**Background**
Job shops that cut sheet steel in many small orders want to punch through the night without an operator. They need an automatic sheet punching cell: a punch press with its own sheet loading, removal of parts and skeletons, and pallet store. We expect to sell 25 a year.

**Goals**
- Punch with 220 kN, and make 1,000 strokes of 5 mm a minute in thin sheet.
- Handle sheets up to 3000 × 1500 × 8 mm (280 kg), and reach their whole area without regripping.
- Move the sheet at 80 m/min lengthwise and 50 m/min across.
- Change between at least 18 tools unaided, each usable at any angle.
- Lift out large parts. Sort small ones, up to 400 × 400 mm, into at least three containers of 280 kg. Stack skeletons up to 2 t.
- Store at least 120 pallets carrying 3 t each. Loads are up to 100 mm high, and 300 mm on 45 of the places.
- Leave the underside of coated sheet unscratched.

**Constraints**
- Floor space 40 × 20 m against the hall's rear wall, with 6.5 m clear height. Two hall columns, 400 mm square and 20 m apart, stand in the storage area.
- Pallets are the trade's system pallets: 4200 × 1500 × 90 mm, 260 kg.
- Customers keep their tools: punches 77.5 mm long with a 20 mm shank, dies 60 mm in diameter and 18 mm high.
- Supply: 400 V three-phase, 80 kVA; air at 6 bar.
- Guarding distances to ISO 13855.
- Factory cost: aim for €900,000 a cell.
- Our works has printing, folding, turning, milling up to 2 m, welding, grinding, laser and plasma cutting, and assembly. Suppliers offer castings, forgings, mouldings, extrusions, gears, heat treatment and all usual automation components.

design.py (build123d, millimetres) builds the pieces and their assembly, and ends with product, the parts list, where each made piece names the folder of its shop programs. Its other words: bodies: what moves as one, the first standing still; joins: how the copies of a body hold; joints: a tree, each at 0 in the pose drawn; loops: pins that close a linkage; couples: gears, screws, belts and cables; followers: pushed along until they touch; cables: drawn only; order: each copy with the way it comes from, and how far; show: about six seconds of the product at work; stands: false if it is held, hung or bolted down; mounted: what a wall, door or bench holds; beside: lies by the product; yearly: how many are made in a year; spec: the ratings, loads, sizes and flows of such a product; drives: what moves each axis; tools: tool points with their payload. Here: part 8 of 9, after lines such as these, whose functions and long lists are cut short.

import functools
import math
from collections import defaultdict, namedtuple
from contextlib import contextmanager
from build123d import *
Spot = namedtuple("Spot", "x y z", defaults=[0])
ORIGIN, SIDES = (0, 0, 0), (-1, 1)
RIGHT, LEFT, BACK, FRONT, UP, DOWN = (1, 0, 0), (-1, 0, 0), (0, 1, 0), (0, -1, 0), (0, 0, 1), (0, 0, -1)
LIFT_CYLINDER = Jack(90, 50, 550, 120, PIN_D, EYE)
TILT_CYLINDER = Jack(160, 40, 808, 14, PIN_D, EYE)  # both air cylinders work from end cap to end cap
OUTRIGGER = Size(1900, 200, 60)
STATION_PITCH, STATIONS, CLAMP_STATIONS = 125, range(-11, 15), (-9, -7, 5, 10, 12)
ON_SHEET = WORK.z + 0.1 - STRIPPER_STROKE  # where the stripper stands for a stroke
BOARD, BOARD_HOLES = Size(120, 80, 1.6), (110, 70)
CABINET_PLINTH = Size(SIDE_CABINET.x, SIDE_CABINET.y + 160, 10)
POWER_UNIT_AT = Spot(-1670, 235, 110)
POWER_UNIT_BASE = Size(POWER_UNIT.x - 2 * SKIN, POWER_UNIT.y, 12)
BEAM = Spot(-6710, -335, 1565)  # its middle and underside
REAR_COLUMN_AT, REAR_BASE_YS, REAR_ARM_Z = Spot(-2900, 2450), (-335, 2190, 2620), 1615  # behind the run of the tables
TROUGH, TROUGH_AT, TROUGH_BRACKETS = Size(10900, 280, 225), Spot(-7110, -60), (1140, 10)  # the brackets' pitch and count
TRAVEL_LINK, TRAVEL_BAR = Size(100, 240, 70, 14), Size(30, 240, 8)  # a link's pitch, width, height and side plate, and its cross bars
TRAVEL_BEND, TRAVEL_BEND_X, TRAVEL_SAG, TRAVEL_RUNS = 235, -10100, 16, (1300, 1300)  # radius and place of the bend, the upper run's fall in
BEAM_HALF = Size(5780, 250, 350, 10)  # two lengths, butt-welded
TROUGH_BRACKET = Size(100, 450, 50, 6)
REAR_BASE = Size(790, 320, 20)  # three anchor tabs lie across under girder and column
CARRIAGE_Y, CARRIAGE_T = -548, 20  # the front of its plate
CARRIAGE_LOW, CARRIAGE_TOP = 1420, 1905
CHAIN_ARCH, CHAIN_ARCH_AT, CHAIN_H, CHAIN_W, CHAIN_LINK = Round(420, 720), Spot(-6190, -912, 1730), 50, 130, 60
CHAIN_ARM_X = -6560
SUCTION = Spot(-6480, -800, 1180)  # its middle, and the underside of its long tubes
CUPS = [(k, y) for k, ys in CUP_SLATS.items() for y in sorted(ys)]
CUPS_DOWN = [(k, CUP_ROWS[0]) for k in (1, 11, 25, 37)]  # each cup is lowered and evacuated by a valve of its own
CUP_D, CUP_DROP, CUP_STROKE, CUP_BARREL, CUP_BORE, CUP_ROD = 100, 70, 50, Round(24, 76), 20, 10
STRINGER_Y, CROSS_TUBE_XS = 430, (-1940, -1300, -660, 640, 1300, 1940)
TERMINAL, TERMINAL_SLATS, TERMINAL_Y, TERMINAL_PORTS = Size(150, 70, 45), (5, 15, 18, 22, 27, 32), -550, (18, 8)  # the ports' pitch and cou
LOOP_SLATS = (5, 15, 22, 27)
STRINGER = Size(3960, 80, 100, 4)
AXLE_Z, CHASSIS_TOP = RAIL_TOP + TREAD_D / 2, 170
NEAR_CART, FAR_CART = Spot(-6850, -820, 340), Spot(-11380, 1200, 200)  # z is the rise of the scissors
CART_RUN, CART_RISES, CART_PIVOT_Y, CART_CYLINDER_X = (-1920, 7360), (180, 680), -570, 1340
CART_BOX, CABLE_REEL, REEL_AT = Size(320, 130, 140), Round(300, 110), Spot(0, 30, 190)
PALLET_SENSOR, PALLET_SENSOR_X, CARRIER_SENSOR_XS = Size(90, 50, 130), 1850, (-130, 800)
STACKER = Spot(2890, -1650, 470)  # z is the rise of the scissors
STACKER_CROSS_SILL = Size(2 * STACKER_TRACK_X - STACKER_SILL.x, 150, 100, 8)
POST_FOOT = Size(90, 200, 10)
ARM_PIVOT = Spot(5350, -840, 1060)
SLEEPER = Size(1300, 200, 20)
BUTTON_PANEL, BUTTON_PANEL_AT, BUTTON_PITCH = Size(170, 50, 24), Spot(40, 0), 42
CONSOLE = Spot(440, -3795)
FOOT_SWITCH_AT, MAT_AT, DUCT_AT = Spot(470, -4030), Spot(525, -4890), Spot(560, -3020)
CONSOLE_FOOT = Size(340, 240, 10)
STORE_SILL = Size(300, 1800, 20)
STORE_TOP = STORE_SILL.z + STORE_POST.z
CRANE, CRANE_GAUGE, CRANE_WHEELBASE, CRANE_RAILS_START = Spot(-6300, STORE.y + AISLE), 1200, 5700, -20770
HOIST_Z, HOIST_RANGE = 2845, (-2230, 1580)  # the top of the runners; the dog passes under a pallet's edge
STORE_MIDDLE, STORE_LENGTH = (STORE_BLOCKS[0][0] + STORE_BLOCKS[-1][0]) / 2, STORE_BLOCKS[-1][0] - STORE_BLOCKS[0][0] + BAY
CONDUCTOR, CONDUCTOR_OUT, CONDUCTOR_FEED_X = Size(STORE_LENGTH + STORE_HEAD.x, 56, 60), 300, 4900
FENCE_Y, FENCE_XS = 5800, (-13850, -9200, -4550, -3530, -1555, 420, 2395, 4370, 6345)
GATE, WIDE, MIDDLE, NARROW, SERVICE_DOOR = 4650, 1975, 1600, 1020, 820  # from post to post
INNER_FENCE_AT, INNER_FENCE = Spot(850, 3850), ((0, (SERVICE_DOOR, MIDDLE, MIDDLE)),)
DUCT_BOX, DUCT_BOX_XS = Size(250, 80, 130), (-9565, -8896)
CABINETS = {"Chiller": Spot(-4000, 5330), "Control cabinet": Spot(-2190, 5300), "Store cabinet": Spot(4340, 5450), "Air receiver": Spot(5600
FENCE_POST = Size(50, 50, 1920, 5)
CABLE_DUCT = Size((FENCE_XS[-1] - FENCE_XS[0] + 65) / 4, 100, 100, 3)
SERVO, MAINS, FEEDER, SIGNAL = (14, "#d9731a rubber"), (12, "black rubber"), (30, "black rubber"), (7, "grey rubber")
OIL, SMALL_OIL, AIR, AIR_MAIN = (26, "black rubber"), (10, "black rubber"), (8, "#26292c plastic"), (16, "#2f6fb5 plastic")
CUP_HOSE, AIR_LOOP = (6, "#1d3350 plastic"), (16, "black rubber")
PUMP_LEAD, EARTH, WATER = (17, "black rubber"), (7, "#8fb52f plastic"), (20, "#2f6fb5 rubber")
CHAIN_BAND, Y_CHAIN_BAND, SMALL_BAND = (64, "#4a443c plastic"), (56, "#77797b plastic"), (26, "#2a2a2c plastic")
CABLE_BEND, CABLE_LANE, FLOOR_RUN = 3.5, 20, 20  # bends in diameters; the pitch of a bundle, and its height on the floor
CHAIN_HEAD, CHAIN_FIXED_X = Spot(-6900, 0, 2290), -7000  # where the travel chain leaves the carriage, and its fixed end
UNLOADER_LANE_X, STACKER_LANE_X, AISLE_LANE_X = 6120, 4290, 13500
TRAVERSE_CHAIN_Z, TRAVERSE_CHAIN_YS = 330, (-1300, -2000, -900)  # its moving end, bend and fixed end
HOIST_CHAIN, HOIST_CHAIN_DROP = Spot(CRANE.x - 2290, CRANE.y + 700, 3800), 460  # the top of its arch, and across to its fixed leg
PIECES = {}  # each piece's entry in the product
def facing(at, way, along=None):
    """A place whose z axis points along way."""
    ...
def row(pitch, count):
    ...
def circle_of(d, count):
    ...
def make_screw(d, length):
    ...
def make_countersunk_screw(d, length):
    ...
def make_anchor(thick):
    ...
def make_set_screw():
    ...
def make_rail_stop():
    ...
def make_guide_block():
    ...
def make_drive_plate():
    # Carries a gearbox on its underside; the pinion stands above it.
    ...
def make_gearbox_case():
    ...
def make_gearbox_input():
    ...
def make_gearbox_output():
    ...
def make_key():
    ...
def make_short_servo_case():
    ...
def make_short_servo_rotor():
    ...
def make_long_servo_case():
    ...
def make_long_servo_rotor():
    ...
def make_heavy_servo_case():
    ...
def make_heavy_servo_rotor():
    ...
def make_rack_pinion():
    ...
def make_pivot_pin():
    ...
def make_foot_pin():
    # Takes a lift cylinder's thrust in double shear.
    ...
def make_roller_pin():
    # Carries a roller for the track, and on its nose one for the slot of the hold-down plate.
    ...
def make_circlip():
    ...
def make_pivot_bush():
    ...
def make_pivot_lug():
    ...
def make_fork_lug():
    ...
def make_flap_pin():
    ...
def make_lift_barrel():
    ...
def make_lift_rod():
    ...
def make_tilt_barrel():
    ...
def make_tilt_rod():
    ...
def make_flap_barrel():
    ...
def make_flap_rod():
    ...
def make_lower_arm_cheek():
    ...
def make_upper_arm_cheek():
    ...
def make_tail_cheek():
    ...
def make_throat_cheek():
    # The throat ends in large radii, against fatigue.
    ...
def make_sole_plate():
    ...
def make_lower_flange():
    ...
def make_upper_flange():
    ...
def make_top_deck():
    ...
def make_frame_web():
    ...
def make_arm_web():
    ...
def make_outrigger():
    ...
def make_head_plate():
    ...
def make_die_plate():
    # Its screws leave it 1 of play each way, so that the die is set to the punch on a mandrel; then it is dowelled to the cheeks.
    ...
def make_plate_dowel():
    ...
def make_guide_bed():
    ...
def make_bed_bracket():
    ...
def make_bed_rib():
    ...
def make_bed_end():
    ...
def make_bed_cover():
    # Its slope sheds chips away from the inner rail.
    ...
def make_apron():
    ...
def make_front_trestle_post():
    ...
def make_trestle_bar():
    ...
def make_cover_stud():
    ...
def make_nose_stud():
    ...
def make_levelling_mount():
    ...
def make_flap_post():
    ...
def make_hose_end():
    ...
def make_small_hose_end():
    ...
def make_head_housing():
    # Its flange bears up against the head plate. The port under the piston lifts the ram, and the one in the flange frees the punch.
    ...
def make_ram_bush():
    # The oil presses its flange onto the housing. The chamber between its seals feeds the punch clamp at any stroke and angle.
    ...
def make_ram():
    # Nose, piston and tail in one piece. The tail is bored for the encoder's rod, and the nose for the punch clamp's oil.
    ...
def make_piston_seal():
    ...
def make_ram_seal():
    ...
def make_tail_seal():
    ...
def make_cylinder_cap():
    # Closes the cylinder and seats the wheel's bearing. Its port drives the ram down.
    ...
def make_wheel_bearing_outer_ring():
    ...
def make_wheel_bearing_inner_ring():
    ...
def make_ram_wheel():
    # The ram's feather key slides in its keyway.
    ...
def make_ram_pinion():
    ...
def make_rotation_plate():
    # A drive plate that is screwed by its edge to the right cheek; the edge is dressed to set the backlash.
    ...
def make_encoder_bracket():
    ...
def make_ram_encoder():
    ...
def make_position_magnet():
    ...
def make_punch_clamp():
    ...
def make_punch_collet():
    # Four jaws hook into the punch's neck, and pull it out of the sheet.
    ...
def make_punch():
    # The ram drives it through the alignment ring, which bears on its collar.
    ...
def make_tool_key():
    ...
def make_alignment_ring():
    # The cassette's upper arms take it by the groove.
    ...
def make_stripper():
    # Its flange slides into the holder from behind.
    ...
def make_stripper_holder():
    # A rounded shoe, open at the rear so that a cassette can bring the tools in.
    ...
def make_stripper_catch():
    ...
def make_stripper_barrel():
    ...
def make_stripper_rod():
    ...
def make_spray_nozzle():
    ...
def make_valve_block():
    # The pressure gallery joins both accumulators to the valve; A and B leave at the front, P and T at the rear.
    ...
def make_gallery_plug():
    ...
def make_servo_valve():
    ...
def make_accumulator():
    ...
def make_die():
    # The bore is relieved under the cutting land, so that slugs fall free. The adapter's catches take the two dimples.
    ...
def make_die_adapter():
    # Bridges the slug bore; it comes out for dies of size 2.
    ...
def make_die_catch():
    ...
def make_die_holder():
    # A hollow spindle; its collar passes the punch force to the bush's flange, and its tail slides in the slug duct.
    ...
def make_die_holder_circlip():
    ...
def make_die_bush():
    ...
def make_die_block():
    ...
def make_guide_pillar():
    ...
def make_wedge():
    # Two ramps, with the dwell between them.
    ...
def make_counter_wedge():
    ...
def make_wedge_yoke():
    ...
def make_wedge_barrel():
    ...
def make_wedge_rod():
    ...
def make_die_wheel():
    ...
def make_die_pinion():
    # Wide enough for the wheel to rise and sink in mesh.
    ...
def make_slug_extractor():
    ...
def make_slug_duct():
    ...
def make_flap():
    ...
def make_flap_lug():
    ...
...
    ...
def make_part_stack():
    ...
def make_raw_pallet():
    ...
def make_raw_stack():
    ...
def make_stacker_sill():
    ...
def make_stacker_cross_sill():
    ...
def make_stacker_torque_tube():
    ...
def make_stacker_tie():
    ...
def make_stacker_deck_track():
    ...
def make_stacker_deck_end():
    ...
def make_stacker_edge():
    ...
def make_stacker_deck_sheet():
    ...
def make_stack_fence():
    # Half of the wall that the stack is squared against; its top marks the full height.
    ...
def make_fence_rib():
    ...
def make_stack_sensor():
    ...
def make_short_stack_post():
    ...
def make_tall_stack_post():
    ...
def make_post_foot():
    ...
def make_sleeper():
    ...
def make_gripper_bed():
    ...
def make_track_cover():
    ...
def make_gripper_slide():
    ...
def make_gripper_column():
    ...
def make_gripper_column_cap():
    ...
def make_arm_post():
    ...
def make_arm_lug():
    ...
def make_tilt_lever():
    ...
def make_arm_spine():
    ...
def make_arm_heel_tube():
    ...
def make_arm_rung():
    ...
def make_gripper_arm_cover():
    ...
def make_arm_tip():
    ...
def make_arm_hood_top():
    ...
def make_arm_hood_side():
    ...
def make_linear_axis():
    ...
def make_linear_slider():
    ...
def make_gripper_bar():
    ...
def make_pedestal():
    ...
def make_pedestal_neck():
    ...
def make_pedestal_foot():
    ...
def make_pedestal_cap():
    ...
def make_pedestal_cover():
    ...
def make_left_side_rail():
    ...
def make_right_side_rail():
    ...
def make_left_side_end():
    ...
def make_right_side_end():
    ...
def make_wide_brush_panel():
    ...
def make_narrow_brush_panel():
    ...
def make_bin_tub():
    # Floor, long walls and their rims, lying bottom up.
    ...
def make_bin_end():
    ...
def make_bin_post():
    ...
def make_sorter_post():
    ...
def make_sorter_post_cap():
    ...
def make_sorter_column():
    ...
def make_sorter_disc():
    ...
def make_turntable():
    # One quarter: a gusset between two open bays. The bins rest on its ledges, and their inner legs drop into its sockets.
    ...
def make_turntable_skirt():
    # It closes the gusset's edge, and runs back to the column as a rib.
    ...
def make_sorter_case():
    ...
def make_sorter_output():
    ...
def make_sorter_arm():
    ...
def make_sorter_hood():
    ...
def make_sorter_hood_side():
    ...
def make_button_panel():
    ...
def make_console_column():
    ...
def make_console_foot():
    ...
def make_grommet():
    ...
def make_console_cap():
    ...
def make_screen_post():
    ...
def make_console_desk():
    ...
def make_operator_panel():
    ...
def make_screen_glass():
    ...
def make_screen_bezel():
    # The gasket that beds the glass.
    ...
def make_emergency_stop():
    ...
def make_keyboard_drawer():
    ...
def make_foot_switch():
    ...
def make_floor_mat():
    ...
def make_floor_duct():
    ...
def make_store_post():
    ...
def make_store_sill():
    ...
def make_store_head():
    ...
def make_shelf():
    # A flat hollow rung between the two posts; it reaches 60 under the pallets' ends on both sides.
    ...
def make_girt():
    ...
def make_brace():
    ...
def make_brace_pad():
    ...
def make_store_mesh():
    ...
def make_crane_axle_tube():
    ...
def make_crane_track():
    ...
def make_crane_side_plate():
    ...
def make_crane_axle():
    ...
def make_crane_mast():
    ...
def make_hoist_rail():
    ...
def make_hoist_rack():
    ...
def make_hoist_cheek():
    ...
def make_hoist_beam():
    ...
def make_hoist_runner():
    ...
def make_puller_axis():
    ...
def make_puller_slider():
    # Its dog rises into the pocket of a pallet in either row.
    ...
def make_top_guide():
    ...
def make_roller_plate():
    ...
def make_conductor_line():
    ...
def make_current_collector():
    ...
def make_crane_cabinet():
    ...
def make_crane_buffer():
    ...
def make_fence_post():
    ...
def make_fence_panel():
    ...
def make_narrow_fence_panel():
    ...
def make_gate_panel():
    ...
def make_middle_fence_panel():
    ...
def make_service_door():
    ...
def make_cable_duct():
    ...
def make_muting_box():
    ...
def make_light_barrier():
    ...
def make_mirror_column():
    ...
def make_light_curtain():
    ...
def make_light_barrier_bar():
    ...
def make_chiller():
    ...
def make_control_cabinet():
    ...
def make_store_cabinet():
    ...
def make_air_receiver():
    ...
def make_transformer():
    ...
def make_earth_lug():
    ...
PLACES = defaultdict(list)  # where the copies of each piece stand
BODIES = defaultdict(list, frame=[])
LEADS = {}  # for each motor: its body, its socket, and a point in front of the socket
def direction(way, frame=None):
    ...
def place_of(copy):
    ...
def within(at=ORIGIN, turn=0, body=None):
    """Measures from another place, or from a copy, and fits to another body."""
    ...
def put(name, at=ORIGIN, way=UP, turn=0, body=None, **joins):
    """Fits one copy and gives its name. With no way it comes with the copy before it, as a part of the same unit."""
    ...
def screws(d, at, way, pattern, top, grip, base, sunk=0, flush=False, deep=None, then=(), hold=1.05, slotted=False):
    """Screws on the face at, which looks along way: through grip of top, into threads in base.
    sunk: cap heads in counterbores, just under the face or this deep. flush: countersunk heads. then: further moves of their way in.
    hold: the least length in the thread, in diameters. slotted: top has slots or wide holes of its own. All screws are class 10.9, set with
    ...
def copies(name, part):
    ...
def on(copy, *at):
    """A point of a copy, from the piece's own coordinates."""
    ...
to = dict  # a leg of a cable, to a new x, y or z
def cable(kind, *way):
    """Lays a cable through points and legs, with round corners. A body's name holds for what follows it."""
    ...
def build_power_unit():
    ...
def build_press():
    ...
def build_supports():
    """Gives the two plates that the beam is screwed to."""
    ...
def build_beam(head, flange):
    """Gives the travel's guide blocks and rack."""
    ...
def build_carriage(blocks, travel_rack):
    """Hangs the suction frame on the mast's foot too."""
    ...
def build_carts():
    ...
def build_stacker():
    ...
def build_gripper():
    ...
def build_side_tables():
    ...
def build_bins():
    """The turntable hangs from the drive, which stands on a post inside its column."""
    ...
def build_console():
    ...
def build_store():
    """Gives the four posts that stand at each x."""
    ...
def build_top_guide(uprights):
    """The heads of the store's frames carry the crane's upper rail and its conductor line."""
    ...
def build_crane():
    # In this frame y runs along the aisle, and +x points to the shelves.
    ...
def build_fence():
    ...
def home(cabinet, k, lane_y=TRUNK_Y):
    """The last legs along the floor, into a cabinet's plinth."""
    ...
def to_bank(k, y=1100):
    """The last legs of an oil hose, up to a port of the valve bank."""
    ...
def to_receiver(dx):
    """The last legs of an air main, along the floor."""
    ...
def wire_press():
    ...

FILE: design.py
def wire_loader():
    trough_floor, arm_top = BEAM.z + BEAM_HALF.z + TROUGH_BRACKET.z, CARRIAGE_TOP + 425
    pins = [on("Travel chain-1", x, 0, z) for x, z in travel_chain_pins()[::-1]]
    loop = [to(x=p.x, z=p.z) for p in [pins[0], *pins[TRAVEL_RUNS[1] // TRAVEL_LINK.x:-TRAVEL_RUNS[0] // TRAVEL_LINK.x], pins[-1]]]
    head = to(x=CHAIN_HEAD.x, z=CHAIN_HEAD.z)
    for y in (TROUGH_AT.y + y for y in row(TRAVEL_LINK.y - CHAIN_BAND[0], 2)):
        cable(CHAIN_BAND, "loader travel", (CHAIN_ARM_X - 80, y, CHAIN_HEAD.z), head, "travel chain", to(x=pins[0].x + 300, z=pins[0].z - 30), to(x=pins[0].x + 30, z=pins[0].z - 10))
        cable(CHAIN_BAND, "travel chain", (pins[-1].x + 30, y, pins[-1].z), "frame", to(x=CHAIN_FIXED_X))

    def to_cabinet(k):
        """Up out of the carriage, through the energy chain, and down the rear column."""
        lane = (k - 1.5) * CABLE_LANE
        return [to(z=arm_top - 160), to(x=CHAIN_ARM_X + lane, y=CARRIAGE_Y + 200, z=arm_top), to(y=TROUGH_AT.y + lane), to(x=CHAIN_ARM_X - 160), head, "travel chain", *loop, "frame",
                to(x=REAR_COLUMN_AT.x + lane), to(z=trough_floor + TROUGH.z + 40), to(y=300), to(z=trough_floor - 30), to(y=REAR_COLUMN_AT.y + 290), to(z=FLOOR_RUN), *home("Control cabinet", -k)]

    cable(SERVO, *LEADS["loader lift"], *to_cabinet(0))
    cable(SERVO, *LEADS["loader travel"], to(y=-770, z=1700), *to_cabinet(1))
    board, r = on("Valve board-2", 0, 0, BOARD.z), (CHAIN_ARCH.d - CHAIN_H) / 2
    arch = [to(x=CHAIN_ARCH_AT.x + x, z=CHAIN_ARCH_AT.z + CHAIN_ARCH.z + z) for x, z in circle_of(2 * r / math.cos(math.pi / 12), 12)[:6]]
    lift_chain = lambda dy: [to(x=CHAIN_ARCH_AT.x + r + 90, y=CHAIN_ARCH_AT.y + dy), to(x=CHAIN_ARCH_AT.x + r), "loader travel", *arch, to(z=CHAIN_ARCH_AT.z - 90 + dy), to(y=-750 - dy)]
    terminals = [functools.partial(on, f"Cup valves-{n + 1}") for n in range(len(TERMINAL_SLATS))]
    over, feed_y = SUCTION.z + STRINGER.z + 30, SUCTION.y - STRINGER_Y - 60
    cable(SIGNAL, "loader lift", board._replace(y=board.y + 32), to(z=board.z + 60), *lift_chain(20), *to_cabinet(2))
    cable(AIR_MAIN, "loader lift", terminals[3](0, TERMINAL.y / 2, 28), to(y=feed_y), to(z=over + 45), to(x=board.x - 360, y=feed_y + 130), to(y=board.y - 190), to(x=board.x - 100), to(y=board.y - 130), *lift_chain(-20),
          *to_cabinet(3)[:-3], to(y=4180), *to_receiver(-15))
    out_of_hood = [board._replace(y=board.y - 32), to(z=board.z + 40), to(x=board.x - 270, y=board.y - 215), to(x=board.x - 320), to(y=feed_y), to(z=SUCTION.z + 70)]
    for n, terminal in enumerate(terminals):
        at = terminal(-TERMINAL.x / 2, 0, 25)
        cable(SIGNAL, "loader lift", *out_of_hood, to(x=at.x + 120), to(y=at.y + 25), to(z=SUCTION.z + TERMINAL.z))
        if n + 1 < len(terminals):  # the air goes on to the next one, in a loop over the frame's edge where there is room
            slack = [to(x=at.x - 75), to(y=at.y - 150, z=at.z + 30), to(x=at.x - 30, y=at.y - 290, z=at.z - 50), to(x=at.x + 150), to(x=at.x + 205, y=at.y - 190, z=at.z + 20), to(y=at.y)]
            start = [at, *slack] if TERMINAL_SLATS[n] in LOOP_SLATS else [terminal(TERMINAL.x / 2, 0, 25)]
            cable(AIR_LOOP, "loader lift", *start, to(x=terminals[n + 1](-TERMINAL.x / 2, 0, 0).x))
    cable(SIGNAL, "loader lift", *out_of_hood, to(x=SUCTION.x + STRINGER.x / 2 + 40), to(y=on("Sheet sensor-1", 0, -150, 0).y))
    for n, (k, y) in enumerate(CUPS):  # each cup's hose passes under the stringers, in the gap beside its slat
        unit, way = divmod(n, TERMINAL_PORTS[1])
        start, port = on(f"Cup stem-{n + 1}", 1 - CUP_BARREL.d / 2, 0, CUP_BARREL.z - 8), terminals[unit](row(*TERMINAL_PORTS)[way], row(7, TERMINAL_PORTS[1])[way], TERMINAL.z)
        dip = [to(z=SUCTION.z - 8 - 7 * (way // 3))] if y > TERMINAL_Y else []
        cable(CUP_HOSE, "loader lift", start, to(x=start.x - 32 - 7 * (way % 3)), *dip, to(y=feed_y + 8 if dip else start.y + 40), to(z=port.z + 35), to(y=port.y), to(x=port.x), port)

def wire_carts_and_store():
    duct_top, roof = POST_FOOT.z + FENCE_POST.z + CABLE_DUCT.z + 8, on("Store cabinet-1", 0, 0, 1830)

    def overhead(x, k):
        """Along the floor to the fence, up it, and on the duct to the store's cabinet."""
        return [to(y=FENCE_Y - 100), to(x=x), to(z=duct_top + 14 * (k // 4)), to(y=FENCE_Y + 14 * (k % 4)), to(x=roof.x + k * CABLE_LANE), to(y=roof.y), to(z=roof.z)]

    ports = lambda n, s, z: [on(f"Lift barrel-{n}", s * (LIFT_CYLINDER.bore / 2 + x), 0, z) for x in (100, 8)]
    for k, (s, twin) in enumerate(zip(SIDES, ("", " twin"))):
        cable(SMALL_OIL, *(on("Power pack-3", s * x, -80, 90) for x in (190, 230)), f"stacker lift{twin} barrel", *ports(5 + k, -s, 102))
    # Each cart's reel pays its cable out onto the floor, beside the rail
    for n, (name, at, post_x) in enumerate((("near cart", NEAR_CART, FENCE_XS[2]), ("far cart", FAR_CART, FENCE_XS[1])), 1):
        (body, socket, above), reel, pack = LEADS[name], functools.partial(on, f"Cable reel-{n}"), functools.partial(on, f"Power pack-{n}")
        drive_box, supply_box = (functools.partial(on, f"Cart box-{k}") for k in (2 * n - 1, 2 * n))
        hub, over, under, middle = reel(0, 30, 0), CHASSIS_TOP + 10, CHASSIS_TOP - 30, at.y - 160
        into = lambda box, x: [to(y=middle, z=over), to(x=box(x, 0, 0).x), to(y=box(0, CART_BOX.y / 2 + 50, 0).y), box(x, CART_BOX.y / 2, 25)]
        for k, (s, twin) in enumerate(((1, ""), (-1, " twin"))):
            way = [*(pack(s * x, -80, 90) for x in (190, 230)), to(y=at.y + 600), to(z=under), to(x=at.x + s * (CART_CYLINDER_X - 200)), to(y=at.y + 100)]
            if name == "far cart":
                inlet, outlet = (on(f"Cart valve-{2 - k}", s * x, 45, 30) for x in (-60, 60))
                cable(SMALL_OIL, body, *way, to(y=at.y), to(x=inlet.x), to(y=middle, z=over), to(y=inlet.y + 50), inlet)
                way = [outlet, to(y=outlet.y + 50, z=over), to(y=middle)]
            cable(SMALL_OIL, body, *way, f"{name} lift{twin} barrel", *ports(2 * n - 1 + k, s, 102))
        cable(MAINS, body, reel(0, 44 - CABLE_REEL.d / 2, 70), to(y=hub.y + 300, z=FLOOR_RUN), "frame", *overhead(post_x, n - 1))
        cable(MAINS, body, hub, to(x=hub.x - 45), *into(supply_box, -60))
        cable(MAINS, body, supply_box(-120, CART_BOX.y / 2, 25), to(y=at.y - 640), to(z=under), to(x=drive_box(140, 0, 0).x), to(z=CHASSIS_TOP + 25), drive_box(140, CART_BOX.y / 2, 25))
        cable(MAINS, body, socket, above, to(y=above[1] - 250), *into(drive_box, 20))
        cable(MAINS, body, pack(0, -110, 60), to(y=at.y + 580), to(z=under), to(x=drive_box(100, 0, 0).x), to(y=at.y), *into(drive_box, 100))
        cable(SIGNAL, f"{name} lift twin barrel", *ports(2 * n, -1, 150)[::-1], body, *into(drive_box, 60))
        for sensor in (copy for copy in BODIES[f"{name} lift deck"] if copy.startswith("Pallet sensor")):
            plug = on(sensor, 0, -PALLET_SENSOR.y / 2, 0)
            s, box = (1, supply_box) if plug.x > at.x else (-1, drive_box)
            end = box(-s * CART_BOX.x / 2, 0, 60)
            cable(SIGNAL, f"{name} lift deck", plug, to(z=on(f"Deck beam-{2 * n}", 0, 0, -12).z), to(y=plug.y + 120), to(x=end.x - s * 70), body, to(y=end.y, z=end.z), end)
    # Guards: light barriers, doors and stop buttons
    columns = [f"{name}-{n + 1}" for name in ("Light barrier", "Light curtain") for n in range(len(PLACES[name]))]
    leads = [[on(column, 0, y, 2 * FLOOR_RUN) for y in (35, 75)] + [on(column, math.copysign(130, direction(RIGHT, place_of(column))[1] + 0.5), 75, 2 * FLOOR_RUN)] for column in columns]
    leads += [[*(on(f"Button panel-{n}", BUTTON_PANEL.x / 2 + x, 0, z) for x, z in ((0, 12), (30, 12), (60, 70))), to(z=2 * FLOOR_RUN)] for n in (1, 2)]
    leads += [[on("Light barrier bar-1", 0, 0, 0), to(z=2 * FLOOR_RUN)], [on("Service door-2", SERVICE_DOOR / 2 - 50, -50, 150), to(z=2 * FLOOR_RUN), to(x=INNER_FENCE_AT.x + 680)]]
    for k, lead in enumerate(leads):
        x = [step for step in lead if isinstance(step, Spot)][-1].x
        cable(SIGNAL, *lead, *(overhead(max(x, FENCE_XS[0] + 60), k + 2) if x < 0 else home("Store cabinet", 10 + k)))
    cable(SIGNAL, on("Service door-1", SERVICE_DOOR / 2 - 50, -50, 150), to(z=2 * FLOOR_RUN), to(x=AISLE_LANE_X), *home("Store cabinet", 27))
    for n in range(len(DUCT_BOX_XS)):
        cable(SIGNAL, on(f"Muting box-{n + 1}", 0, -40, DUCT_BOX.z), to(z=duct_top + 90), to(y=FENCE_Y - 14 * (n + 1)), to(x=roof.x - (n + 1) * CABLE_LANE), to(y=roof.y), to(z=roof.z))

    # Crane: the conductor line feeds its cabinet, and a chain arches over to the hoist
    feed, top = on("Conductor line-1", CONDUCTOR_FEED_X - STORE_MIDDLE, -CONDUCTOR.y / 2, CONDUCTOR.z - 20), on("Crane cabinet-1", 0, -125, 800)
    cable(PUMP_LEAD, feed, to(y=feed.y - 80), to(z=STORE_TOP + 100), to(y=FENCE_Y + 500), to(z=duct_top + 200), to(y=roof.y - 120), to(x=roof.x + 300), to(z=roof.z))
    cable(PUMP_LEAD, "crane", on("Current collector-1", 0, -50, 14), to(x=top.x), to(z=top.z + 400), to(y=top.y + 150), to(z=top.z))
    cable(SERVO, *LEADS["crane"], to(z=380), to(x=top.x), to(y=top.y - 200), to(z=top.z - 800))
    arch = [to(z=HOIST_CHAIN.z), "crane", to(x=HOIST_CHAIN.x - HOIST_CHAIN_DROP)]
    for y in row(110, 2):
        cable(SMALL_BAND, "crane hoist", HOIST_CHAIN._replace(y=HOIST_CHAIN.y + y, z=HOIST_Z - 200), *arch, to(z=top.z + 900))
    for k, (name, x) in enumerate((("hoist right", -1750), ("hoist left", 1750), ("crane puller", 330)), -1):
        cable(SERVO, *LEADS[name], to(x=CRANE.x + x), to(z=HOIST_Z - 310 + k * CABLE_LANE), to(y=HOIST_CHAIN.y + k * CABLE_LANE), to(x=HOIST_CHAIN.x), *arch,
              to(z=top.z + 250 - k * CABLE_LANE), to(y=top.y + 250 + k * CABLE_LANE), to(z=top.z))


def wire_unloader():
    cable(MAINS, on("Power pack-3", 0, 110, 80), to(x=STACKER.x + 560), to(z=FLOOR_RUN), to(x=STACKER_LANE_X), *home("Store cabinet", 2))
    cable(SIGNAL, "stacker lift barrel", *(on("Lift barrel-5", LIFT_CYLINDER.bore / 2 + x, 0, 150) for x in (8, 70)), "frame", to(z=330), to(x=STACKER.x + 600), to(z=FLOOR_RUN),
          to(x=STACKER_LANE_X + 30), *home("Store cabinet", 4))
    cable(SIGNAL, "stacker lift deck", on("Stack sensor-1", 0, 0, 0), to(z=450), "frame", to(x=STACKER.x - 300, z=FLOOR_RUN), to(x=STACKER_LANE_X + 50), *home("Store cabinet", 5))
    moving, bend, fixed = TRAVERSE_CHAIN_YS
    chain = [to(y=bend), "frame", to(z=FLOOR_RUN)]
    for k in (-1.5, 7.5):
        cable(SMALL_BAND, "gripper traverse", (UNLOADER_LANE_X + k * CABLE_LANE, moving, TRAVERSE_CHAIN_Z), *chain, to(y=fixed))
    trailing = lambda k: ["gripper traverse", to(x=UNLOADER_LANE_X + k * CABLE_LANE), to(y=moving, z=TRAVERSE_CHAIN_Z), *chain, *home("Store cabinet", 6 + k)]
    down = lambda k: [to(z=900), "gripper traverse", (ARM_PIVOT.x - 320, ARM_PIVOT.y - 300 - k * CABLE_LANE, 850), to(z=500), *trailing(k)]
    cable(SERVO, *LEADS["gripper traverse"], *trailing(0))
    cable(SERVO, *LEADS["gripper pull"], *down(1))
    for kind, k, z in ((AIR, 2, 95), (AIR, 3, 190), (SIGNAL, 6, 140)):
        cable(kind, "gripper tilt barrel", on("Tilt barrel-1", 0, TILT_CYLINDER.bore / 2 + 8, z), *trailing(k))
    for k, s in enumerate(SIDES):
        port = on(f"Clamp barrel-{len(CLAMP_STATIONS) + 1 + k}", -22 * s, 0, 30)
        cable(SMALL_OIL, "gripper pull", port, to(y=port.y + 60 * s), to(x=port.x + 300, z=port.z - 70), "gripper arm", to(x=ARM_PIVOT.x - 380, z=ARM_PIVOT.z - 70),
              *down(4 + k)[:-3], to(y=4110 + k * CABLE_LANE), *to_bank(3 + k))


def earth(base, at, lead, *way, face=UP, then=()):
    """A protective conductor, on a screw of its own in base. The lug points along lead."""
    with within(facing(on(base, *at), face, lead)):
        lug = put("Earth lug", way=[(0, 0, 60), *then])
        screws(6, (0, 0, 2), UP, [(0, 0)], lug, 2, base, deep=14, then=then)
    cable(EARTH, on(lug, 30, 0, 5), on(lug, 60, 0, 5), *way)


def wire_earths():
    down, control, store = to(z=FLOOR_RUN), functools.partial(home, "Control cabinet"), functools.partial(home, "Store cabinet")
    earth("Outrigger-2", (650, 80, OUTRIGGER.z), BACK, down, *control(20))
    earth("Cabinet plinth-1", (280, 270, CABINET_PLINTH.z), BACK, *control(21))
    earth("Rear base-2", (360, 110, REAR_BASE.z), RIGHT, *control(22))
    earth("Power unit base-1", (120, 475, POWER_UNIT_BASE.z), RIGHT, to(z=POWER_UNIT_AT.z + 110), to(y=860), down, *control(23), then=[(0, 0, 150), (0, 250, 0)])
    earth("Console foot-1", (-60, 70, CONSOLE_FOOT.z), BACK, (DUCT_AT.x - 30, CONSOLE.y + 160, FLOOR_RUN + 20), to(y=-2330, z=FLOOR_RUN), to(x=1070), *control(24))
    earth("Sleeper-3", (610, 60, SLEEPER.z), RIGHT, *store(14))
    earth("Stacker cross sill-3", (-400, 0, STACKER_CROSS_SILL.z), RIGHT, to(x=STACKER.x + 480), down, to(x=STACKER_LANE_X - 30), *store(3))
    earth("Store sill-7", (110, -400, STORE_SILL.z), RIGHT, to(x=4950), to(y=CABINETS["Store cabinet"].y), to(x=on("Store cabinet-1", 410, 0, 0).x))
    earth("Fence post-8", (0, -FENCE_POST.y / 2, 70), RIGHT, to(y=on("Store cabinet-1", 0, 230, 0).y), face=FRONT)


build_carts()
STORE_POSTS = build_store()
build_crane()
build_top_guide(STORE_POSTS)
build_fence()
build_stacker()
build_power_unit()
BEAM_SEATS = build_supports()
build_press()
build_carriage(*build_beam(*BEAM_SEATS))
build_side_tables()
build_gripper()
build_bins()
build_console()
wire_press()
wire_loader()
wire_carts_and_store()
wire_unloader()
wire_earths()

if __name__ == "__main__":
    assembly = Compound(children=[
        *copies("Rail base", make_rail_base()),  # Rail base
        *copies("Rail head", make_rail_head()),  # Rail head
        *copies("Wheel stop", make_wheel_stop()),  # Wheel stop
        *copies("Anchor for 10 mm", make_anchor(10)),  # Anchor for 10 mm
        *copies("Cart axle tube", make_cart_axle_tube()),  # Cart axle tube
        *copies("Cart side plate", make_cart_side_plate()),  # Cart side plate
        *copies("Cart track", make_cart_track()),  # Cart track
        *copies("Fork lug", make_fork_lug()),  # Fork lug
        *copies("Pivot lug", make_pivot_lug()),  # Pivot lug
        *copies("Crane axle tube", make_crane_axle_tube()),  # Crane axle tube
        *copies("Power pack", make_power_pack()),  # Power pack
        *copies("Screw M8x20", make_screw(8, 20)),  # Screw M8x20
        *copies("Cart box", make_cart_box()),  # Cart box
        *copies("Cart torque tube", make_cart_torque_tube()),  # Cart torque tube
        *copies("Lift lever", make_lift_lever()),  # Lift lever
        *copies("Cart inner arm", make_cart_inner_arm()),  # Cart inner arm
        *copies("Pivot bush", make_pivot_bush()),  # Pivot bush
        *copies("Roller pin", make_roller_pin()),  # Roller pin
        *copies("Roller", make_roller()),  # Roller
        *copies("Circlip", make_circlip()),  # Circlip
        *copies("Nose roller", make_nose_roller()),  # Nose roller
        *copies("Cart tie", make_cart_tie()),  # Cart tie
        *copies("Pivot pin", make_pivot_pin()),  # Pivot pin
        *copies("Foot pin", make_foot_pin()),  # Foot pin
        *copies("Hold down", make_hold_down()),  # Hold down
        *copies("Countersunk screw M8x40", make_countersunk_screw(8, 40)),  # Countersunk screw M8x40
        *copies("Lift barrel", make_lift_barrel()),  # Lift barrel
        *copies("Lift rod", make_lift_rod()),  # Lift rod
        *copies("Deck track", make_deck_track()),  # Deck track
        *copies("Deck beam", make_deck_beam()),  # Deck beam
        *copies("Deck joist", make_deck_joist()),  # Deck joist
        *copies("Centring pin", make_centring_pin()),  # Centring pin
        *copies("Pallet sensor", make_pallet_sensor()),  # Pallet sensor
        *copies("Screw M5x12", make_screw(5, 12)),  # Screw M5x12
        *copies("Bearing housing", make_bearing_housing()),  # Bearing housing
        *copies("Bearing insert", make_bearing_insert()),  # Bearing insert
        *copies("Screw M12x30", make_screw(12, 30)),  # Screw M12x30
        *copies("Cart axle", make_cart_axle()),  # Cart axle
        *copies("Rail wheel", make_rail_wheel()),  # Rail wheel
        *copies("Wheel pin", make_wheel_pin()),  # Wheel pin
        *copies("Cart gearmotor case", make_gearmotor_case()),  # Cart gearmotor case
        *copies("Cart gearmotor shaft", make_gearmotor_shaft()),  # Cart gearmotor shaft
        *copies("Screw M8x30", make_screw(8, 30)),  # Screw M8x30
        *copies("Wheel guard", make_wheel_guard()),  # Wheel guard
        *copies("Screw M6x16", make_screw(6, 16)),  # Screw M6x16
        *copies("Cable reel", make_cable_reel()),  # Cable reel
        *copies("Pallet", make_pallet()),  # Pallet
        *copies("Cover sheet", make_cover_sheet()),  # Cover sheet
        *copies("Skid", make_skid()),  # Skid
        *copies("Part stack", make_part_stack()),  # Part stack
        *copies("Cart valve", make_cart_valve()),  # Cart valve
        *copies("Raw pallet", make_raw_pallet()),  # Raw pallet
        *copies("Raw stack", make_raw_stack()),  # Raw stack
        *copies("Store sill", make_store_sill()),  # Store sill
        *copies("Store post", make_store_post()),  # Store post
        *copies("Shelf", make_shelf()),  # Shelf
        *copies("Anchor for 20 mm", make_anchor(20)),  # Anchor for 20 mm
        *copies("Brace pad", make_brace_pad()),  # Brace pad
        *copies("Girt", make_girt()),  # Girt
        *copies("Store mesh", make_store_mesh()),  # Store mesh
        *copies("Mast cap", make_mast_cap()),  # Mast cap
        *copies("Brace", make_brace()),  # Brace
        *copies("Crane buffer", make_crane_buffer()),  # Crane buffer
        *copies("Crane side plate", make_crane_side_plate()),  # Crane side plate
        *copies("Crane track", make_crane_track()),  # Crane track
        *copies("Crane mast", make_crane_mast()),  # Crane mast
        *copies("Lift rail seat", make_lift_rail_seat()),  # Lift rail seat
        *copies("Lift rack seat", make_lift_rack_seat()),  # Lift rack seat
        *copies("Roller plate", make_roller_plate()),  # Roller plate
        *copies("Current collector", make_current_collector()),  # Current collector
        *copies("Crane cabinet", make_crane_cabinet()),  # Crane cabinet
        *copies("Crane axle", make_crane_axle()),  # Crane axle
        *copies("Crane gearmotor case", make_gearmotor_case()),  # Crane gearmotor case
        *copies("Crane gearmotor shaft", make_gearmotor_shaft()),  # Crane gearmotor shaft
        *copies("Hoist rail", make_hoist_rail()),  # Hoist rail
        *copies("Guide block", make_guide_block()),  # Guide block
        *copies("Rail stop", make_rail_stop()),  # Rail stop
        *copies("Set screw", make_set_screw()),  # Set screw
        *copies("Hoist rack", make_hoist_rack()),  # Hoist rack
        *copies("Hoist beam", make_hoist_beam()),  # Hoist beam
        *copies("Hoist cheek", make_hoist_cheek()),  # Hoist cheek
        *copies("Drive plate", make_drive_plate()),  # Drive plate
        *copies("Hoist runner", make_hoist_runner()),  # Hoist runner
        *copies("Arm rung", make_arm_rung()),  # Arm rung
        *copies("Gearbox 32 to 1 case", make_gearbox_case()),  # Gearbox 32 to 1 case
        *copies("Gearbox 32 to 1 input", make_gearbox_input()),  # Gearbox 32 to 1 input
        *copies("Gearbox 32 to 1 output", make_gearbox_output()),  # Gearbox 32 to 1 output
        *copies("Heavy servo case", make_heavy_servo_case()),  # Heavy servo case
        *copies("Heavy servo rotor", make_heavy_servo_rotor()),  # Heavy servo rotor
        *copies("Key", make_key()),  # Key
        *copies("Screw M10x20", make_screw(10, 20)),  # Screw M10x20
        *copies("Rack pinion", make_rack_pinion()),  # Rack pinion
        *copies("Countersunk screw M8x30", make_countersunk_screw(8, 30)),  # Countersunk screw M8x30
        *copies("Puller axis", make_puller_axis()),  # Puller axis
        *copies("Puller slider", make_puller_slider()),  # Puller slider
        *copies("Store head", make_store_head()),  # Store head
        *copies("Top guide", make_top_guide()),  # Top guide
        *copies("Conductor line", make_conductor_line()),  # Conductor line
        *copies("Post foot", make_post_foot()),  # Post foot
        *copies("Fence post", make_fence_post()),  # Fence post
        *copies("Gate panel", make_gate_panel()),  # Gate panel
        *copies("Narrow fence panel", make_narrow_fence_panel()),  # Narrow fence panel
        *copies("Fence panel", make_fence_panel()),  # Fence panel
        *copies("Service door", make_service_door()),  # Service door
        *copies("Middle fence panel", make_middle_fence_panel()),  # Middle fence panel
        *copies("Button panel", make_button_panel()),  # Button panel
        *copies("Emergency stop", make_emergency_stop()),  # Emergency stop
        *copies("Light barrier bar", make_light_barrier_bar()),  # Light barrier bar
        *copies("Cable duct", make_cable_duct()),  # Cable duct
        *copies("Muting box", make_muting_box()),  # Muting box
        *copies("Countersunk screw M3x10", make_countersunk_screw(3, 10)),  # Countersunk screw M3x10
        *copies("Light barrier", make_light_barrier()),  # Light barrier
        *copies("Mirror column", make_mirror_column()),  # Mirror column
        *copies("Light curtain", make_light_curtain()),  # Light curtain
        *copies("Chiller", make_chiller()),  # Chiller
        *copies("Control cabinet", make_control_cabinet()),  # Control cabinet
        *copies("Store cabinet", make_store_cabinet()),  # Store cabinet
        *copies("Air receiver", make_air_receiver()),  # Air receiver
        *copies("Transformer", make_transformer()),  # Transformer
        *copies("Stacker cross sill", make_stacker_cross_sill()),  # Stacker cross sill
        *copies("Stacker sill", make_stacker_sill()),  # Stacker sill
        *copies("Foot pad", make_foot_pad()),  # Foot pad
        *copies("Stacker torque tube", make_stacker_torque_tube()),  # Stacker torque tube
        *copies("Stacker inner arm", make_stacker_inner_arm()),  # Stacker inner arm
        *copies("Stacker tie", make_stacker_tie()),  # Stacker tie
        *copies("Stacker deck track", make_stacker_deck_track()),  # Stacker deck track
        *copies("Stacker deck end", make_stacker_deck_end()),  # Stacker deck end
        *copies("Stacker deck sheet", make_stacker_deck_sheet()),  # Stacker deck sheet
        *copies("Stacker edge", make_stacker_edge()),  # Stacker edge
        *copies("Stack fence", make_stack_fence()),  # Stack fence
        *copies("Fence rib", make_fence_rib()),  # Fence rib
        *copies("Stack sensor", make_stack_sensor()),  # Stack sensor
        *copies("Screw M4x10", make_screw(4, 10)),  # Screw M4x10
        *copies("Power unit base", make_power_unit_base()),  # Power unit base
        *copies("Rubber mount", make_rubber_mount()),  # Rubber mount
        *copies("Pump set", make_pump_set()),  # Pump set
        *copies("Oil tank", make_oil_tank()),  # Oil tank
        *copies("Valve bank", make_valve_bank()),  # Valve bank
        *copies("Oil cooler", make_oil_cooler()),  # Oil cooler
        *copies("Power unit hood", make_power_unit_hood()),  # Power unit hood
        *copies("Trestle bar", make_trestle_bar()),  # Trestle bar
        *copies("Power unit front", make_power_unit_front()),  # Power unit front
        *copies("Column base", make_column_base()),  # Column base
        *copies("Column", make_column()),  # Column
        *copies("Column foot", make_column_foot()),  # Column foot
        *copies("Column rib", make_column_rib()),  # Column rib
        *copies("Column gusset", make_column_gusset()),  # Column gusset
        *copies("Column head", make_column_head()),  # Column head
        *copies("Rear base", make_rear_base()),  # Rear base
        *copies("Rear column", make_rear_column()),  # Rear column
        *copies("Girder cap", make_girder_cap()),  # Girder cap
        *copies("Rear girder", make_rear_girder()),  # Rear girder
        *copies("Rear arm", make_rear_arm()),  # Rear arm
        *copies("Rear arm flange", make_rear_arm_flange()),  # Rear arm flange
        *copies("Levelling mount", make_levelling_mount()),  # Levelling mount
        *copies("Sole plate", make_sole_plate()),  # Sole plate
        *copies("Frame web", make_frame_web()),  # Frame web
        *copies("Arm web", make_arm_web()),  # Arm web
        *copies("Lower flange", make_lower_flange()),  # Lower flange
        *copies("Top deck", make_top_deck()),  # Top deck
        *copies("Upper flange", make_upper_flange()),  # Upper flange
        *copies("Head plate", make_head_plate()),  # Head plate
        *copies("Lower arm cheek", make_lower_arm_cheek()),  # Lower arm cheek
        *copies("Upper arm cheek", make_upper_arm_cheek()),  # Upper arm cheek
        *copies("Throat cheek", make_throat_cheek()),  # Throat cheek
        *copies("Tail cheek", make_tail_cheek()),  # Tail cheek
        *copies("Bed bracket", make_bed_bracket()),  # Bed bracket
        *copies("Guide bed", make_guide_bed()),  # Guide bed
        *copies("Bed rib", make_bed_rib()),  # Bed rib
        *copies("Cover stud", make_cover_stud()),  # Cover stud
        *copies("Nose stud", make_nose_stud()),  # Nose stud
        *copies("Die plate", make_die_plate()),  # Die plate
        *copies("Flap post", make_flap_post()),  # Flap post
        *copies("Screw M20x80", make_screw(20, 80)),  # Screw M20x80
        *copies("Plate dowel", make_plate_dowel()),  # Plate dowel
        *copies("Apron", make_apron()),  # Apron
        *copies("Front trestle post", make_front_trestle_post()),  # Front trestle post
        *copies("Flap lug", make_flap_lug()),  # Flap lug
        *copies("Outrigger", make_outrigger()),  # Outrigger
        *copies("Guide pillar", make_guide_pillar()),  # Guide pillar
        *copies("Wedge barrel", make_wedge_barrel()),  # Wedge barrel
        *copies("Wedge rod", make_wedge_rod()),  # Wedge rod
        *copies("Wedge yoke", make_wedge_yoke()),  # Wedge yoke
        *copies("Screw M12x45", make_screw(12, 45)),  # Screw M12x45
        *copies("Wedge", make_wedge()),  # Wedge
        *copies("Die block", make_die_block()),  # Die block
        *copies("Die bush", make_die_bush()),  # Die bush
        *copies("Counter wedge", make_counter_wedge()),  # Counter wedge
        *copies("Die holder", make_die_holder()),  # Die holder
        *copies("Die holder circlip", make_die_holder_circlip()),  # Die holder circlip
        *copies("Die adapter", make_die_adapter()),  # Die adapter
        *copies("Tool key", make_tool_key()),  # Tool key
        *copies("Die", make_die()),  # Die
        *copies("Die catch", make_die_catch()),  # Die catch
        *copies("Die wheel", make_die_wheel()),  # Die wheel
        *copies("Rotation plate", make_rotation_plate()),  # Rotation plate
        *copies("Gearbox 4 to 1 case", make_gearbox_case()),  # Gearbox 4 to 1 case
        *copies("Gearbox 4 to 1 input", make_gearbox_input()),  # Gearbox 4 to 1 input
        *copies("Gearbox 4 to 1 output", make_gearbox_output()),  # Gearbox 4 to 1 output
        *copies("Short servo case", make_short_servo_case()),  # Short servo case
        *copies("Short servo rotor", make_short_servo_rotor()),  # Short servo rotor
        *copies("Die pinion", make_die_pinion()),  # Die pinion
        *copies("Screw M10x70", make_screw(10, 70)),  # Screw M10x70
        *copies("Slug duct", make_slug_duct()),  # Slug duct
        *copies("Slug extractor", make_slug_extractor()),  # Slug extractor
        *copies("Head housing", make_head_housing()),  # Head housing
        *copies("Ram bush", make_ram_bush()),  # Ram bush
        *copies("Ram seal", make_ram_seal()),  # Ram seal
        *copies("Small hose end", make_small_hose_end()),  # Small hose end
        *copies("Screw M16x60", make_screw(16, 60)),  # Screw M16x60
        *copies("Stripper barrel", make_stripper_barrel()),  # Stripper barrel
        *copies("Stripper rod", make_stripper_rod()),  # Stripper rod
        *copies("Stripper holder", make_stripper_holder()),  # Stripper holder
        *copies("Spray nozzle", make_spray_nozzle()),  # Spray nozzle
        *copies("Stripper", make_stripper()),  # Stripper
        *copies("Stripper catch", make_stripper_catch()),  # Stripper catch
        *copies("Ram", make_ram()),  # Ram
        *copies("Piston seal", make_piston_seal()),  # Piston seal
        *copies("Punch clamp", make_punch_clamp()),  # Punch clamp
        *copies("Punch collet", make_punch_collet()),  # Punch collet
        *copies("Punch", make_punch()),  # Punch
        *copies("Alignment ring", make_alignment_ring()),  # Alignment ring
        *copies("Cylinder cap", make_cylinder_cap()),  # Cylinder cap
        *copies("Tail seal", make_tail_seal()),  # Tail seal
        *copies("Wheel bearing outer ring", make_wheel_bearing_outer_ring()),  # Wheel bearing outer ring
        *copies("Wheel bearing inner ring", make_wheel_bearing_inner_ring()),  # Wheel bearing inner ring
        *copies("Ram wheel", make_ram_wheel()),  # Ram wheel
        *copies("Position magnet", make_position_magnet()),  # Position magnet
        *copies("Hose end", make_hose_end()),  # Hose end
        *copies("Ram pinion", make_ram_pinion()),  # Ram pinion
        *copies("Encoder bracket", make_encoder_bracket()),  # Encoder bracket
        *copies("Ram encoder", make_ram_encoder()),  # Ram encoder
        *copies("Valve block", make_valve_block()),  # Valve block
        *copies("Gallery plug", make_gallery_plug()),  # Gallery plug
        *copies("Servo valve", make_servo_valve()),  # Servo valve
        *copies("Accumulator", make_accumulator()),  # Accumulator
        *copies("Flap", make_flap()),  # Flap
        *copies("Flap pin", make_flap_pin()),  # Flap pin
        *copies("Flap barrel", make_flap_barrel()),  # Flap barrel
        *copies("Flap rod", make_flap_rod()),  # Flap rod
        *copies("Parts conveyor", make_parts_conveyor()),  # Parts conveyor
        *copies("Slug conveyor", make_slug_conveyor()),  # Slug conveyor
        *copies("Slug belt", make_slug_belt()),  # Slug belt
        *copies("Bin tub", make_bin_tub()),  # Bin tub
        *copies("Bin end", make_bin_end()),  # Bin end
        *copies("Bin post", make_bin_post()),  # Bin post
        *copies("Throat table", make_throat_table()),  # Throat table
        *copies("Centre brush plate", make_centre_brush_plate()),  # Centre brush plate
        *copies("Screw M6x10", make_screw(6, 10)),  # Screw M6x10
        *copies("Front table", make_front_table()),  # Front table
        *copies("Y rail", make_y_rail()),  # Y rail
        *copies("Bed cover", make_bed_cover()),  # Bed cover
        *copies("Y rack", make_y_rack()),  # Y rack
        *copies("Saddle", make_saddle()),  # Saddle
        *copies("Gearbox 10 to 1 case", make_gearbox_case()),  # Gearbox 10 to 1 case
        *copies("Gearbox 10 to 1 input", make_gearbox_input()),  # Gearbox 10 to 1 input
        *copies("Gearbox 10 to 1 output", make_gearbox_output()),  # Gearbox 10 to 1 output
        *copies("Long servo case", make_long_servo_case()),  # Long servo case
        *copies("Long servo rotor", make_long_servo_rotor()),  # Long servo rotor
        *copies("Bed end", make_bed_end()),  # Bed end
        *copies("Motor bay floor", make_motor_bay_floor()),  # Motor bay floor
        *copies("Rail bulkhead", make_rail_bulkhead()),  # Rail bulkhead
        *copies("Cross rail half", make_cross_rail_half()),  # Cross rail half
        *copies("X rail seat", make_x_rail_seat()),  # X rail seat
        *copies("Rail riser", make_rail_riser()),  # Rail riser
        *copies("Rail foot", make_rail_foot()),  # Rail foot
        *copies("X rail", make_x_rail()),  # X rail
        *copies("Tool rail", make_tool_rail()),  # Tool rail
        *copies("X rack seat", make_x_rack_seat()),  # X rack seat
        *copies("X rack", make_x_rack()),  # X rack
        *copies("Clamp body", make_clamp_body()),  # Clamp body
        *copies("Sheet stop", make_sheet_stop()),  # Sheet stop
        *copies("Clamp jaw", make_clamp_jaw()),  # Clamp jaw
        *copies("Clamp barrel", make_clamp_barrel()),  # Clamp barrel
        *copies("Clamp rod", make_clamp_rod()),  # Clamp rod
        *copies("Station pin", make_station_pin()),  # Station pin
        *copies("Cassette", make_cassette()),  # Cassette
        *copies("Rail cover", make_rail_cover()),  # Rail cover

        *copies("Left table edge", make_left_table_edge()),  # Left table edge
        *copies("Table joist", make_table_joist()),  # Table joist
        *copies("Table bracket", make_table_bracket()),  # Table bracket
        *copies("Table bearer", make_table_bearer()),  # Table bearer
        *copies("Brush bearer", make_brush_bearer()),  # Brush bearer
        *copies("Narrow table panel", make_narrow_table_panel()),  # Narrow table panel
        *copies("Narrow brush plate", make_narrow_brush_plate()),  # Narrow brush plate
        *copies("Wide table panel", make_wide_table_panel()),  # Wide table panel
        *copies("Wide brush plate", make_wide_brush_plate()),  # Wide brush plate
        *copies("Right table edge", make_right_table_edge()),  # Right table edge
        *copies("Table lip", make_table_lip()),  # Table lip
        *copies("Tube plug", make_tube_plug()),  # Tube plug
        *copies("White nose", make_white_nose()),  # White nose
        *copies("Chin", make_chin()),  # Chin
        *copies("Blue nose", make_blue_nose()),  # Blue nose
        *copies("Blue nose lid", make_blue_nose_lid()),  # Blue nose lid
        *copies("Arm cover", make_arm_cover()),  # Arm cover
        *copies("Rear cover", make_rear_cover()),  # Rear cover
        *copies("Terminal box", make_terminal_box()),  # Terminal box
        *copies("Cabinet plinth", make_cabinet_plinth()),  # Cabinet plinth
        *copies("Cabinet wall", make_cabinet_wall()),  # Cabinet wall
        *copies("Side box floor", make_side_box_floor()),  # Side box floor
        *copies("Side box wall", make_side_box_wall()),  # Side box wall
        *copies("Board standoff", make_board_standoff()),  # Board standoff
        *copies("Valve board", make_valve_board()),  # Valve board
        *copies("Screw M3x6", make_screw(3, 6)),  # Screw M3x6
        *copies("Valve island", make_valve_island()),  # Valve island
        *copies("Work sheet", make_work_sheet()),  # Work sheet
        *copies("Beam half", make_beam_half()),  # Beam half
        *copies("Buffer block", make_buffer_block()),  # Buffer block
        *copies("Lifting eye", make_lifting_eye()),  # Lifting eye
        *copies("Trough bracket", make_trough_bracket()),  # Trough bracket
        *copies("Beam sole", make_beam_sole()),  # Beam sole
        *copies("Beam pad", make_beam_pad()),  # Beam pad
        *copies("Buffer", make_buffer()),  # Buffer
        *copies("Trough", make_trough()),  # Trough
        *copies("Travel chain", make_travel_chain()),  # Travel chain
        *copies("Travel rail", make_travel_rail()),  # Travel rail
        *copies("Travel rack", make_travel_rack()),  # Travel rack
        *copies("Carriage plate", make_carriage_plate()),  # Carriage plate
        *copies("Striker", make_striker()),  # Striker
        *copies("Hood stay", make_hood_stay()),  # Hood stay
        *copies("Chain anchor", make_chain_anchor()),  # Chain anchor
        *copies("Chain arm", make_chain_arm()),  # Chain arm
        *copies("Mast", make_mast()),  # Mast
        *copies("Chain driver", make_chain_driver()),  # Chain driver
        *copies("Mast foot", make_mast_foot()),  # Mast foot
        *copies("Lift rail", make_lift_rail()),  # Lift rail
        *copies("Lift rack", make_lift_rack()),  # Lift rack
        *copies("Stringer", make_stringer()),  # Stringer
        *copies("Cross tube", make_cross_tube()),  # Cross tube
        *copies("Frame deck", make_frame_deck()),  # Frame deck
        *copies("Valve deck", make_valve_deck()),  # Valve deck
        *copies("Slat", make_slat()),  # Slat
        *copies("Cup slat", make_cup_slat()),  # Cup slat
        *copies("Cup stem", make_cup_stem()),  # Cup stem
        *copies("Suction cup", make_suction_cup()),  # Suction cup
        *copies("Cup valves", make_cup_valves()),  # Cup valves
        *copies("Sheet sensor", make_sheet_sensor()),  # Sheet sensor
        *copies("Valve hood top", make_valve_hood_top()),  # Valve hood top
        *copies("Valve hood side", make_valve_hood_side()),  # Valve hood side
        *copies("Lift chain", make_lift_chain()),  # Lift chain
        *copies("Carriage hood", make_carriage_hood()),  # Carriage hood
        *copies("Carriage lid", make_carriage_lid()),  # Carriage lid
        *copies("Pedestal foot", make_pedestal_foot()),  # Pedestal foot
        *copies("Pedestal", make_pedestal()),  # Pedestal
        *copies("Pedestal cap", make_pedestal_cap()),  # Pedestal cap
        *copies("Pedestal neck", make_pedestal_neck()),  # Pedestal neck
        *copies("Left side rail", make_left_side_rail()),  # Left side rail
        *copies("Left side end", make_left_side_end()),  # Left side end
        *copies("Pedestal cover", make_pedestal_cover()),  # Pedestal cover
        *copies("Wide brush panel", make_wide_brush_panel()),  # Wide brush panel
        *copies("Narrow brush panel", make_narrow_brush_panel()),  # Narrow brush panel
        *copies("Right side rail", make_right_side_rail()),  # Right side rail
        *copies("Right side end", make_right_side_end()),  # Right side end
        *copies("Short stack post", make_short_stack_post()),  # Short stack post
        *copies("Tall stack post", make_tall_stack_post()),  # Tall stack post
        *copies("Sleeper", make_sleeper()),  # Sleeper
        *copies("Gripper bed", make_gripper_bed()),  # Gripper bed
        *copies("Track cover", make_track_cover()),  # Track cover
        *copies("Gripper slide", make_gripper_slide()),  # Gripper slide
        *copies("Gripper column", make_gripper_column()),  # Gripper column
        *copies("Gripper column cap", make_gripper_column_cap()),  # Gripper column cap
        *copies("Arm post", make_arm_post()),  # Arm post
        *copies("Arm heel tube", make_arm_heel_tube()),  # Arm heel tube
        *copies("Arm spine", make_arm_spine()),  # Arm spine
        *copies("Tilt lever", make_tilt_lever()),  # Tilt lever
        *copies("Arm lug", make_arm_lug()),  # Arm lug
        *copies("Belt axis", make_linear_axis()),  # Belt axis
        *copies("Belt slider", make_linear_slider()),  # Belt slider
        *copies("Gripper bar", make_gripper_bar()),  # Gripper bar
        *copies("Gripper arm cover", make_gripper_arm_cover()),  # Gripper arm cover
        *copies("Arm tip", make_arm_tip()),  # Arm tip
        *copies("Tilt barrel", make_tilt_barrel()),  # Tilt barrel
        *copies("Tilt rod", make_tilt_rod()),  # Tilt rod
        *copies("Arm hood top", make_arm_hood_top()),  # Arm hood top
        *copies("Arm hood side", make_arm_hood_side()),  # Arm hood side
        *copies("Sorter post", make_sorter_post()),  # Sorter post
        *copies("Sorter post cap", make_sorter_post_cap()),  # Sorter post cap
        *copies("Turntable", make_turntable()),  # Turntable
        *copies("Turntable skirt", make_turntable_skirt()),  # Turntable skirt
        *copies("Sorter column", make_sorter_column()),  # Sorter column
        *copies("Sorter disc", make_sorter_disc()),  # Sorter disc
        *copies("Sorter case", make_sorter_case()),  # Sorter case
        *copies("Sorter output", make_sorter_output()),  # Sorter output
        *copies("Sorter arm", make_sorter_arm()),  # Sorter arm
        *copies("Sorter hood", make_sorter_hood()),  # Sorter hood
        *copies("Sorter hood side", make_sorter_hood_side()),  # Sorter hood side
        *copies("Console foot", make_console_foot()),  # Console foot
        *copies("Console column", make_console_column()),  # Console column
        *copies("Console cap", make_console_cap()),  # Console cap
        *copies("Screen post", make_screen_post()),  # Screen post
        *copies("Console desk", make_console_desk()),  # Console desk
        *copies("Grommet", make_grommet()),  # Grommet
        *copies("Keyboard drawer", make_keyboard_drawer()),  # Keyboard drawer
        *copies("Operator panel", make_operator_panel()),  # Operator panel
        *copies("Screen bezel", make_screen_bezel()),  # Screen bezel
        *copies("Screen glass", make_screen_glass()),  # Screen glass
        *copies("Foot switch", make_foot_switch()),  # Foot switch
        *copies("Floor mat", make_floor_mat()),  # Floor mat
        *copies("Floor duct", make_floor_duct()),  # Floor duct
        *copies("Earth lug", make_earth_lug()),  # Earth lug
    ])

STROKE = [{"move": {"stripper": ON_SHEET, "ram": -35}, "seconds": 0.3}, {"move": {"stripper": 0, "ram": 0}, "seconds": 0.3}]
LOWER_CUPS = lambda slats, by: {f"cup {n}": by for n, cup in enumerate(CUPS, 1) if cup[0] in slats and cup not in CUPS_DOWN}

product = {
    "name": "Automated sheet punching cell",
    "yearly": 25,

    "pieces": PIECES,
    "bodies": BODIES,
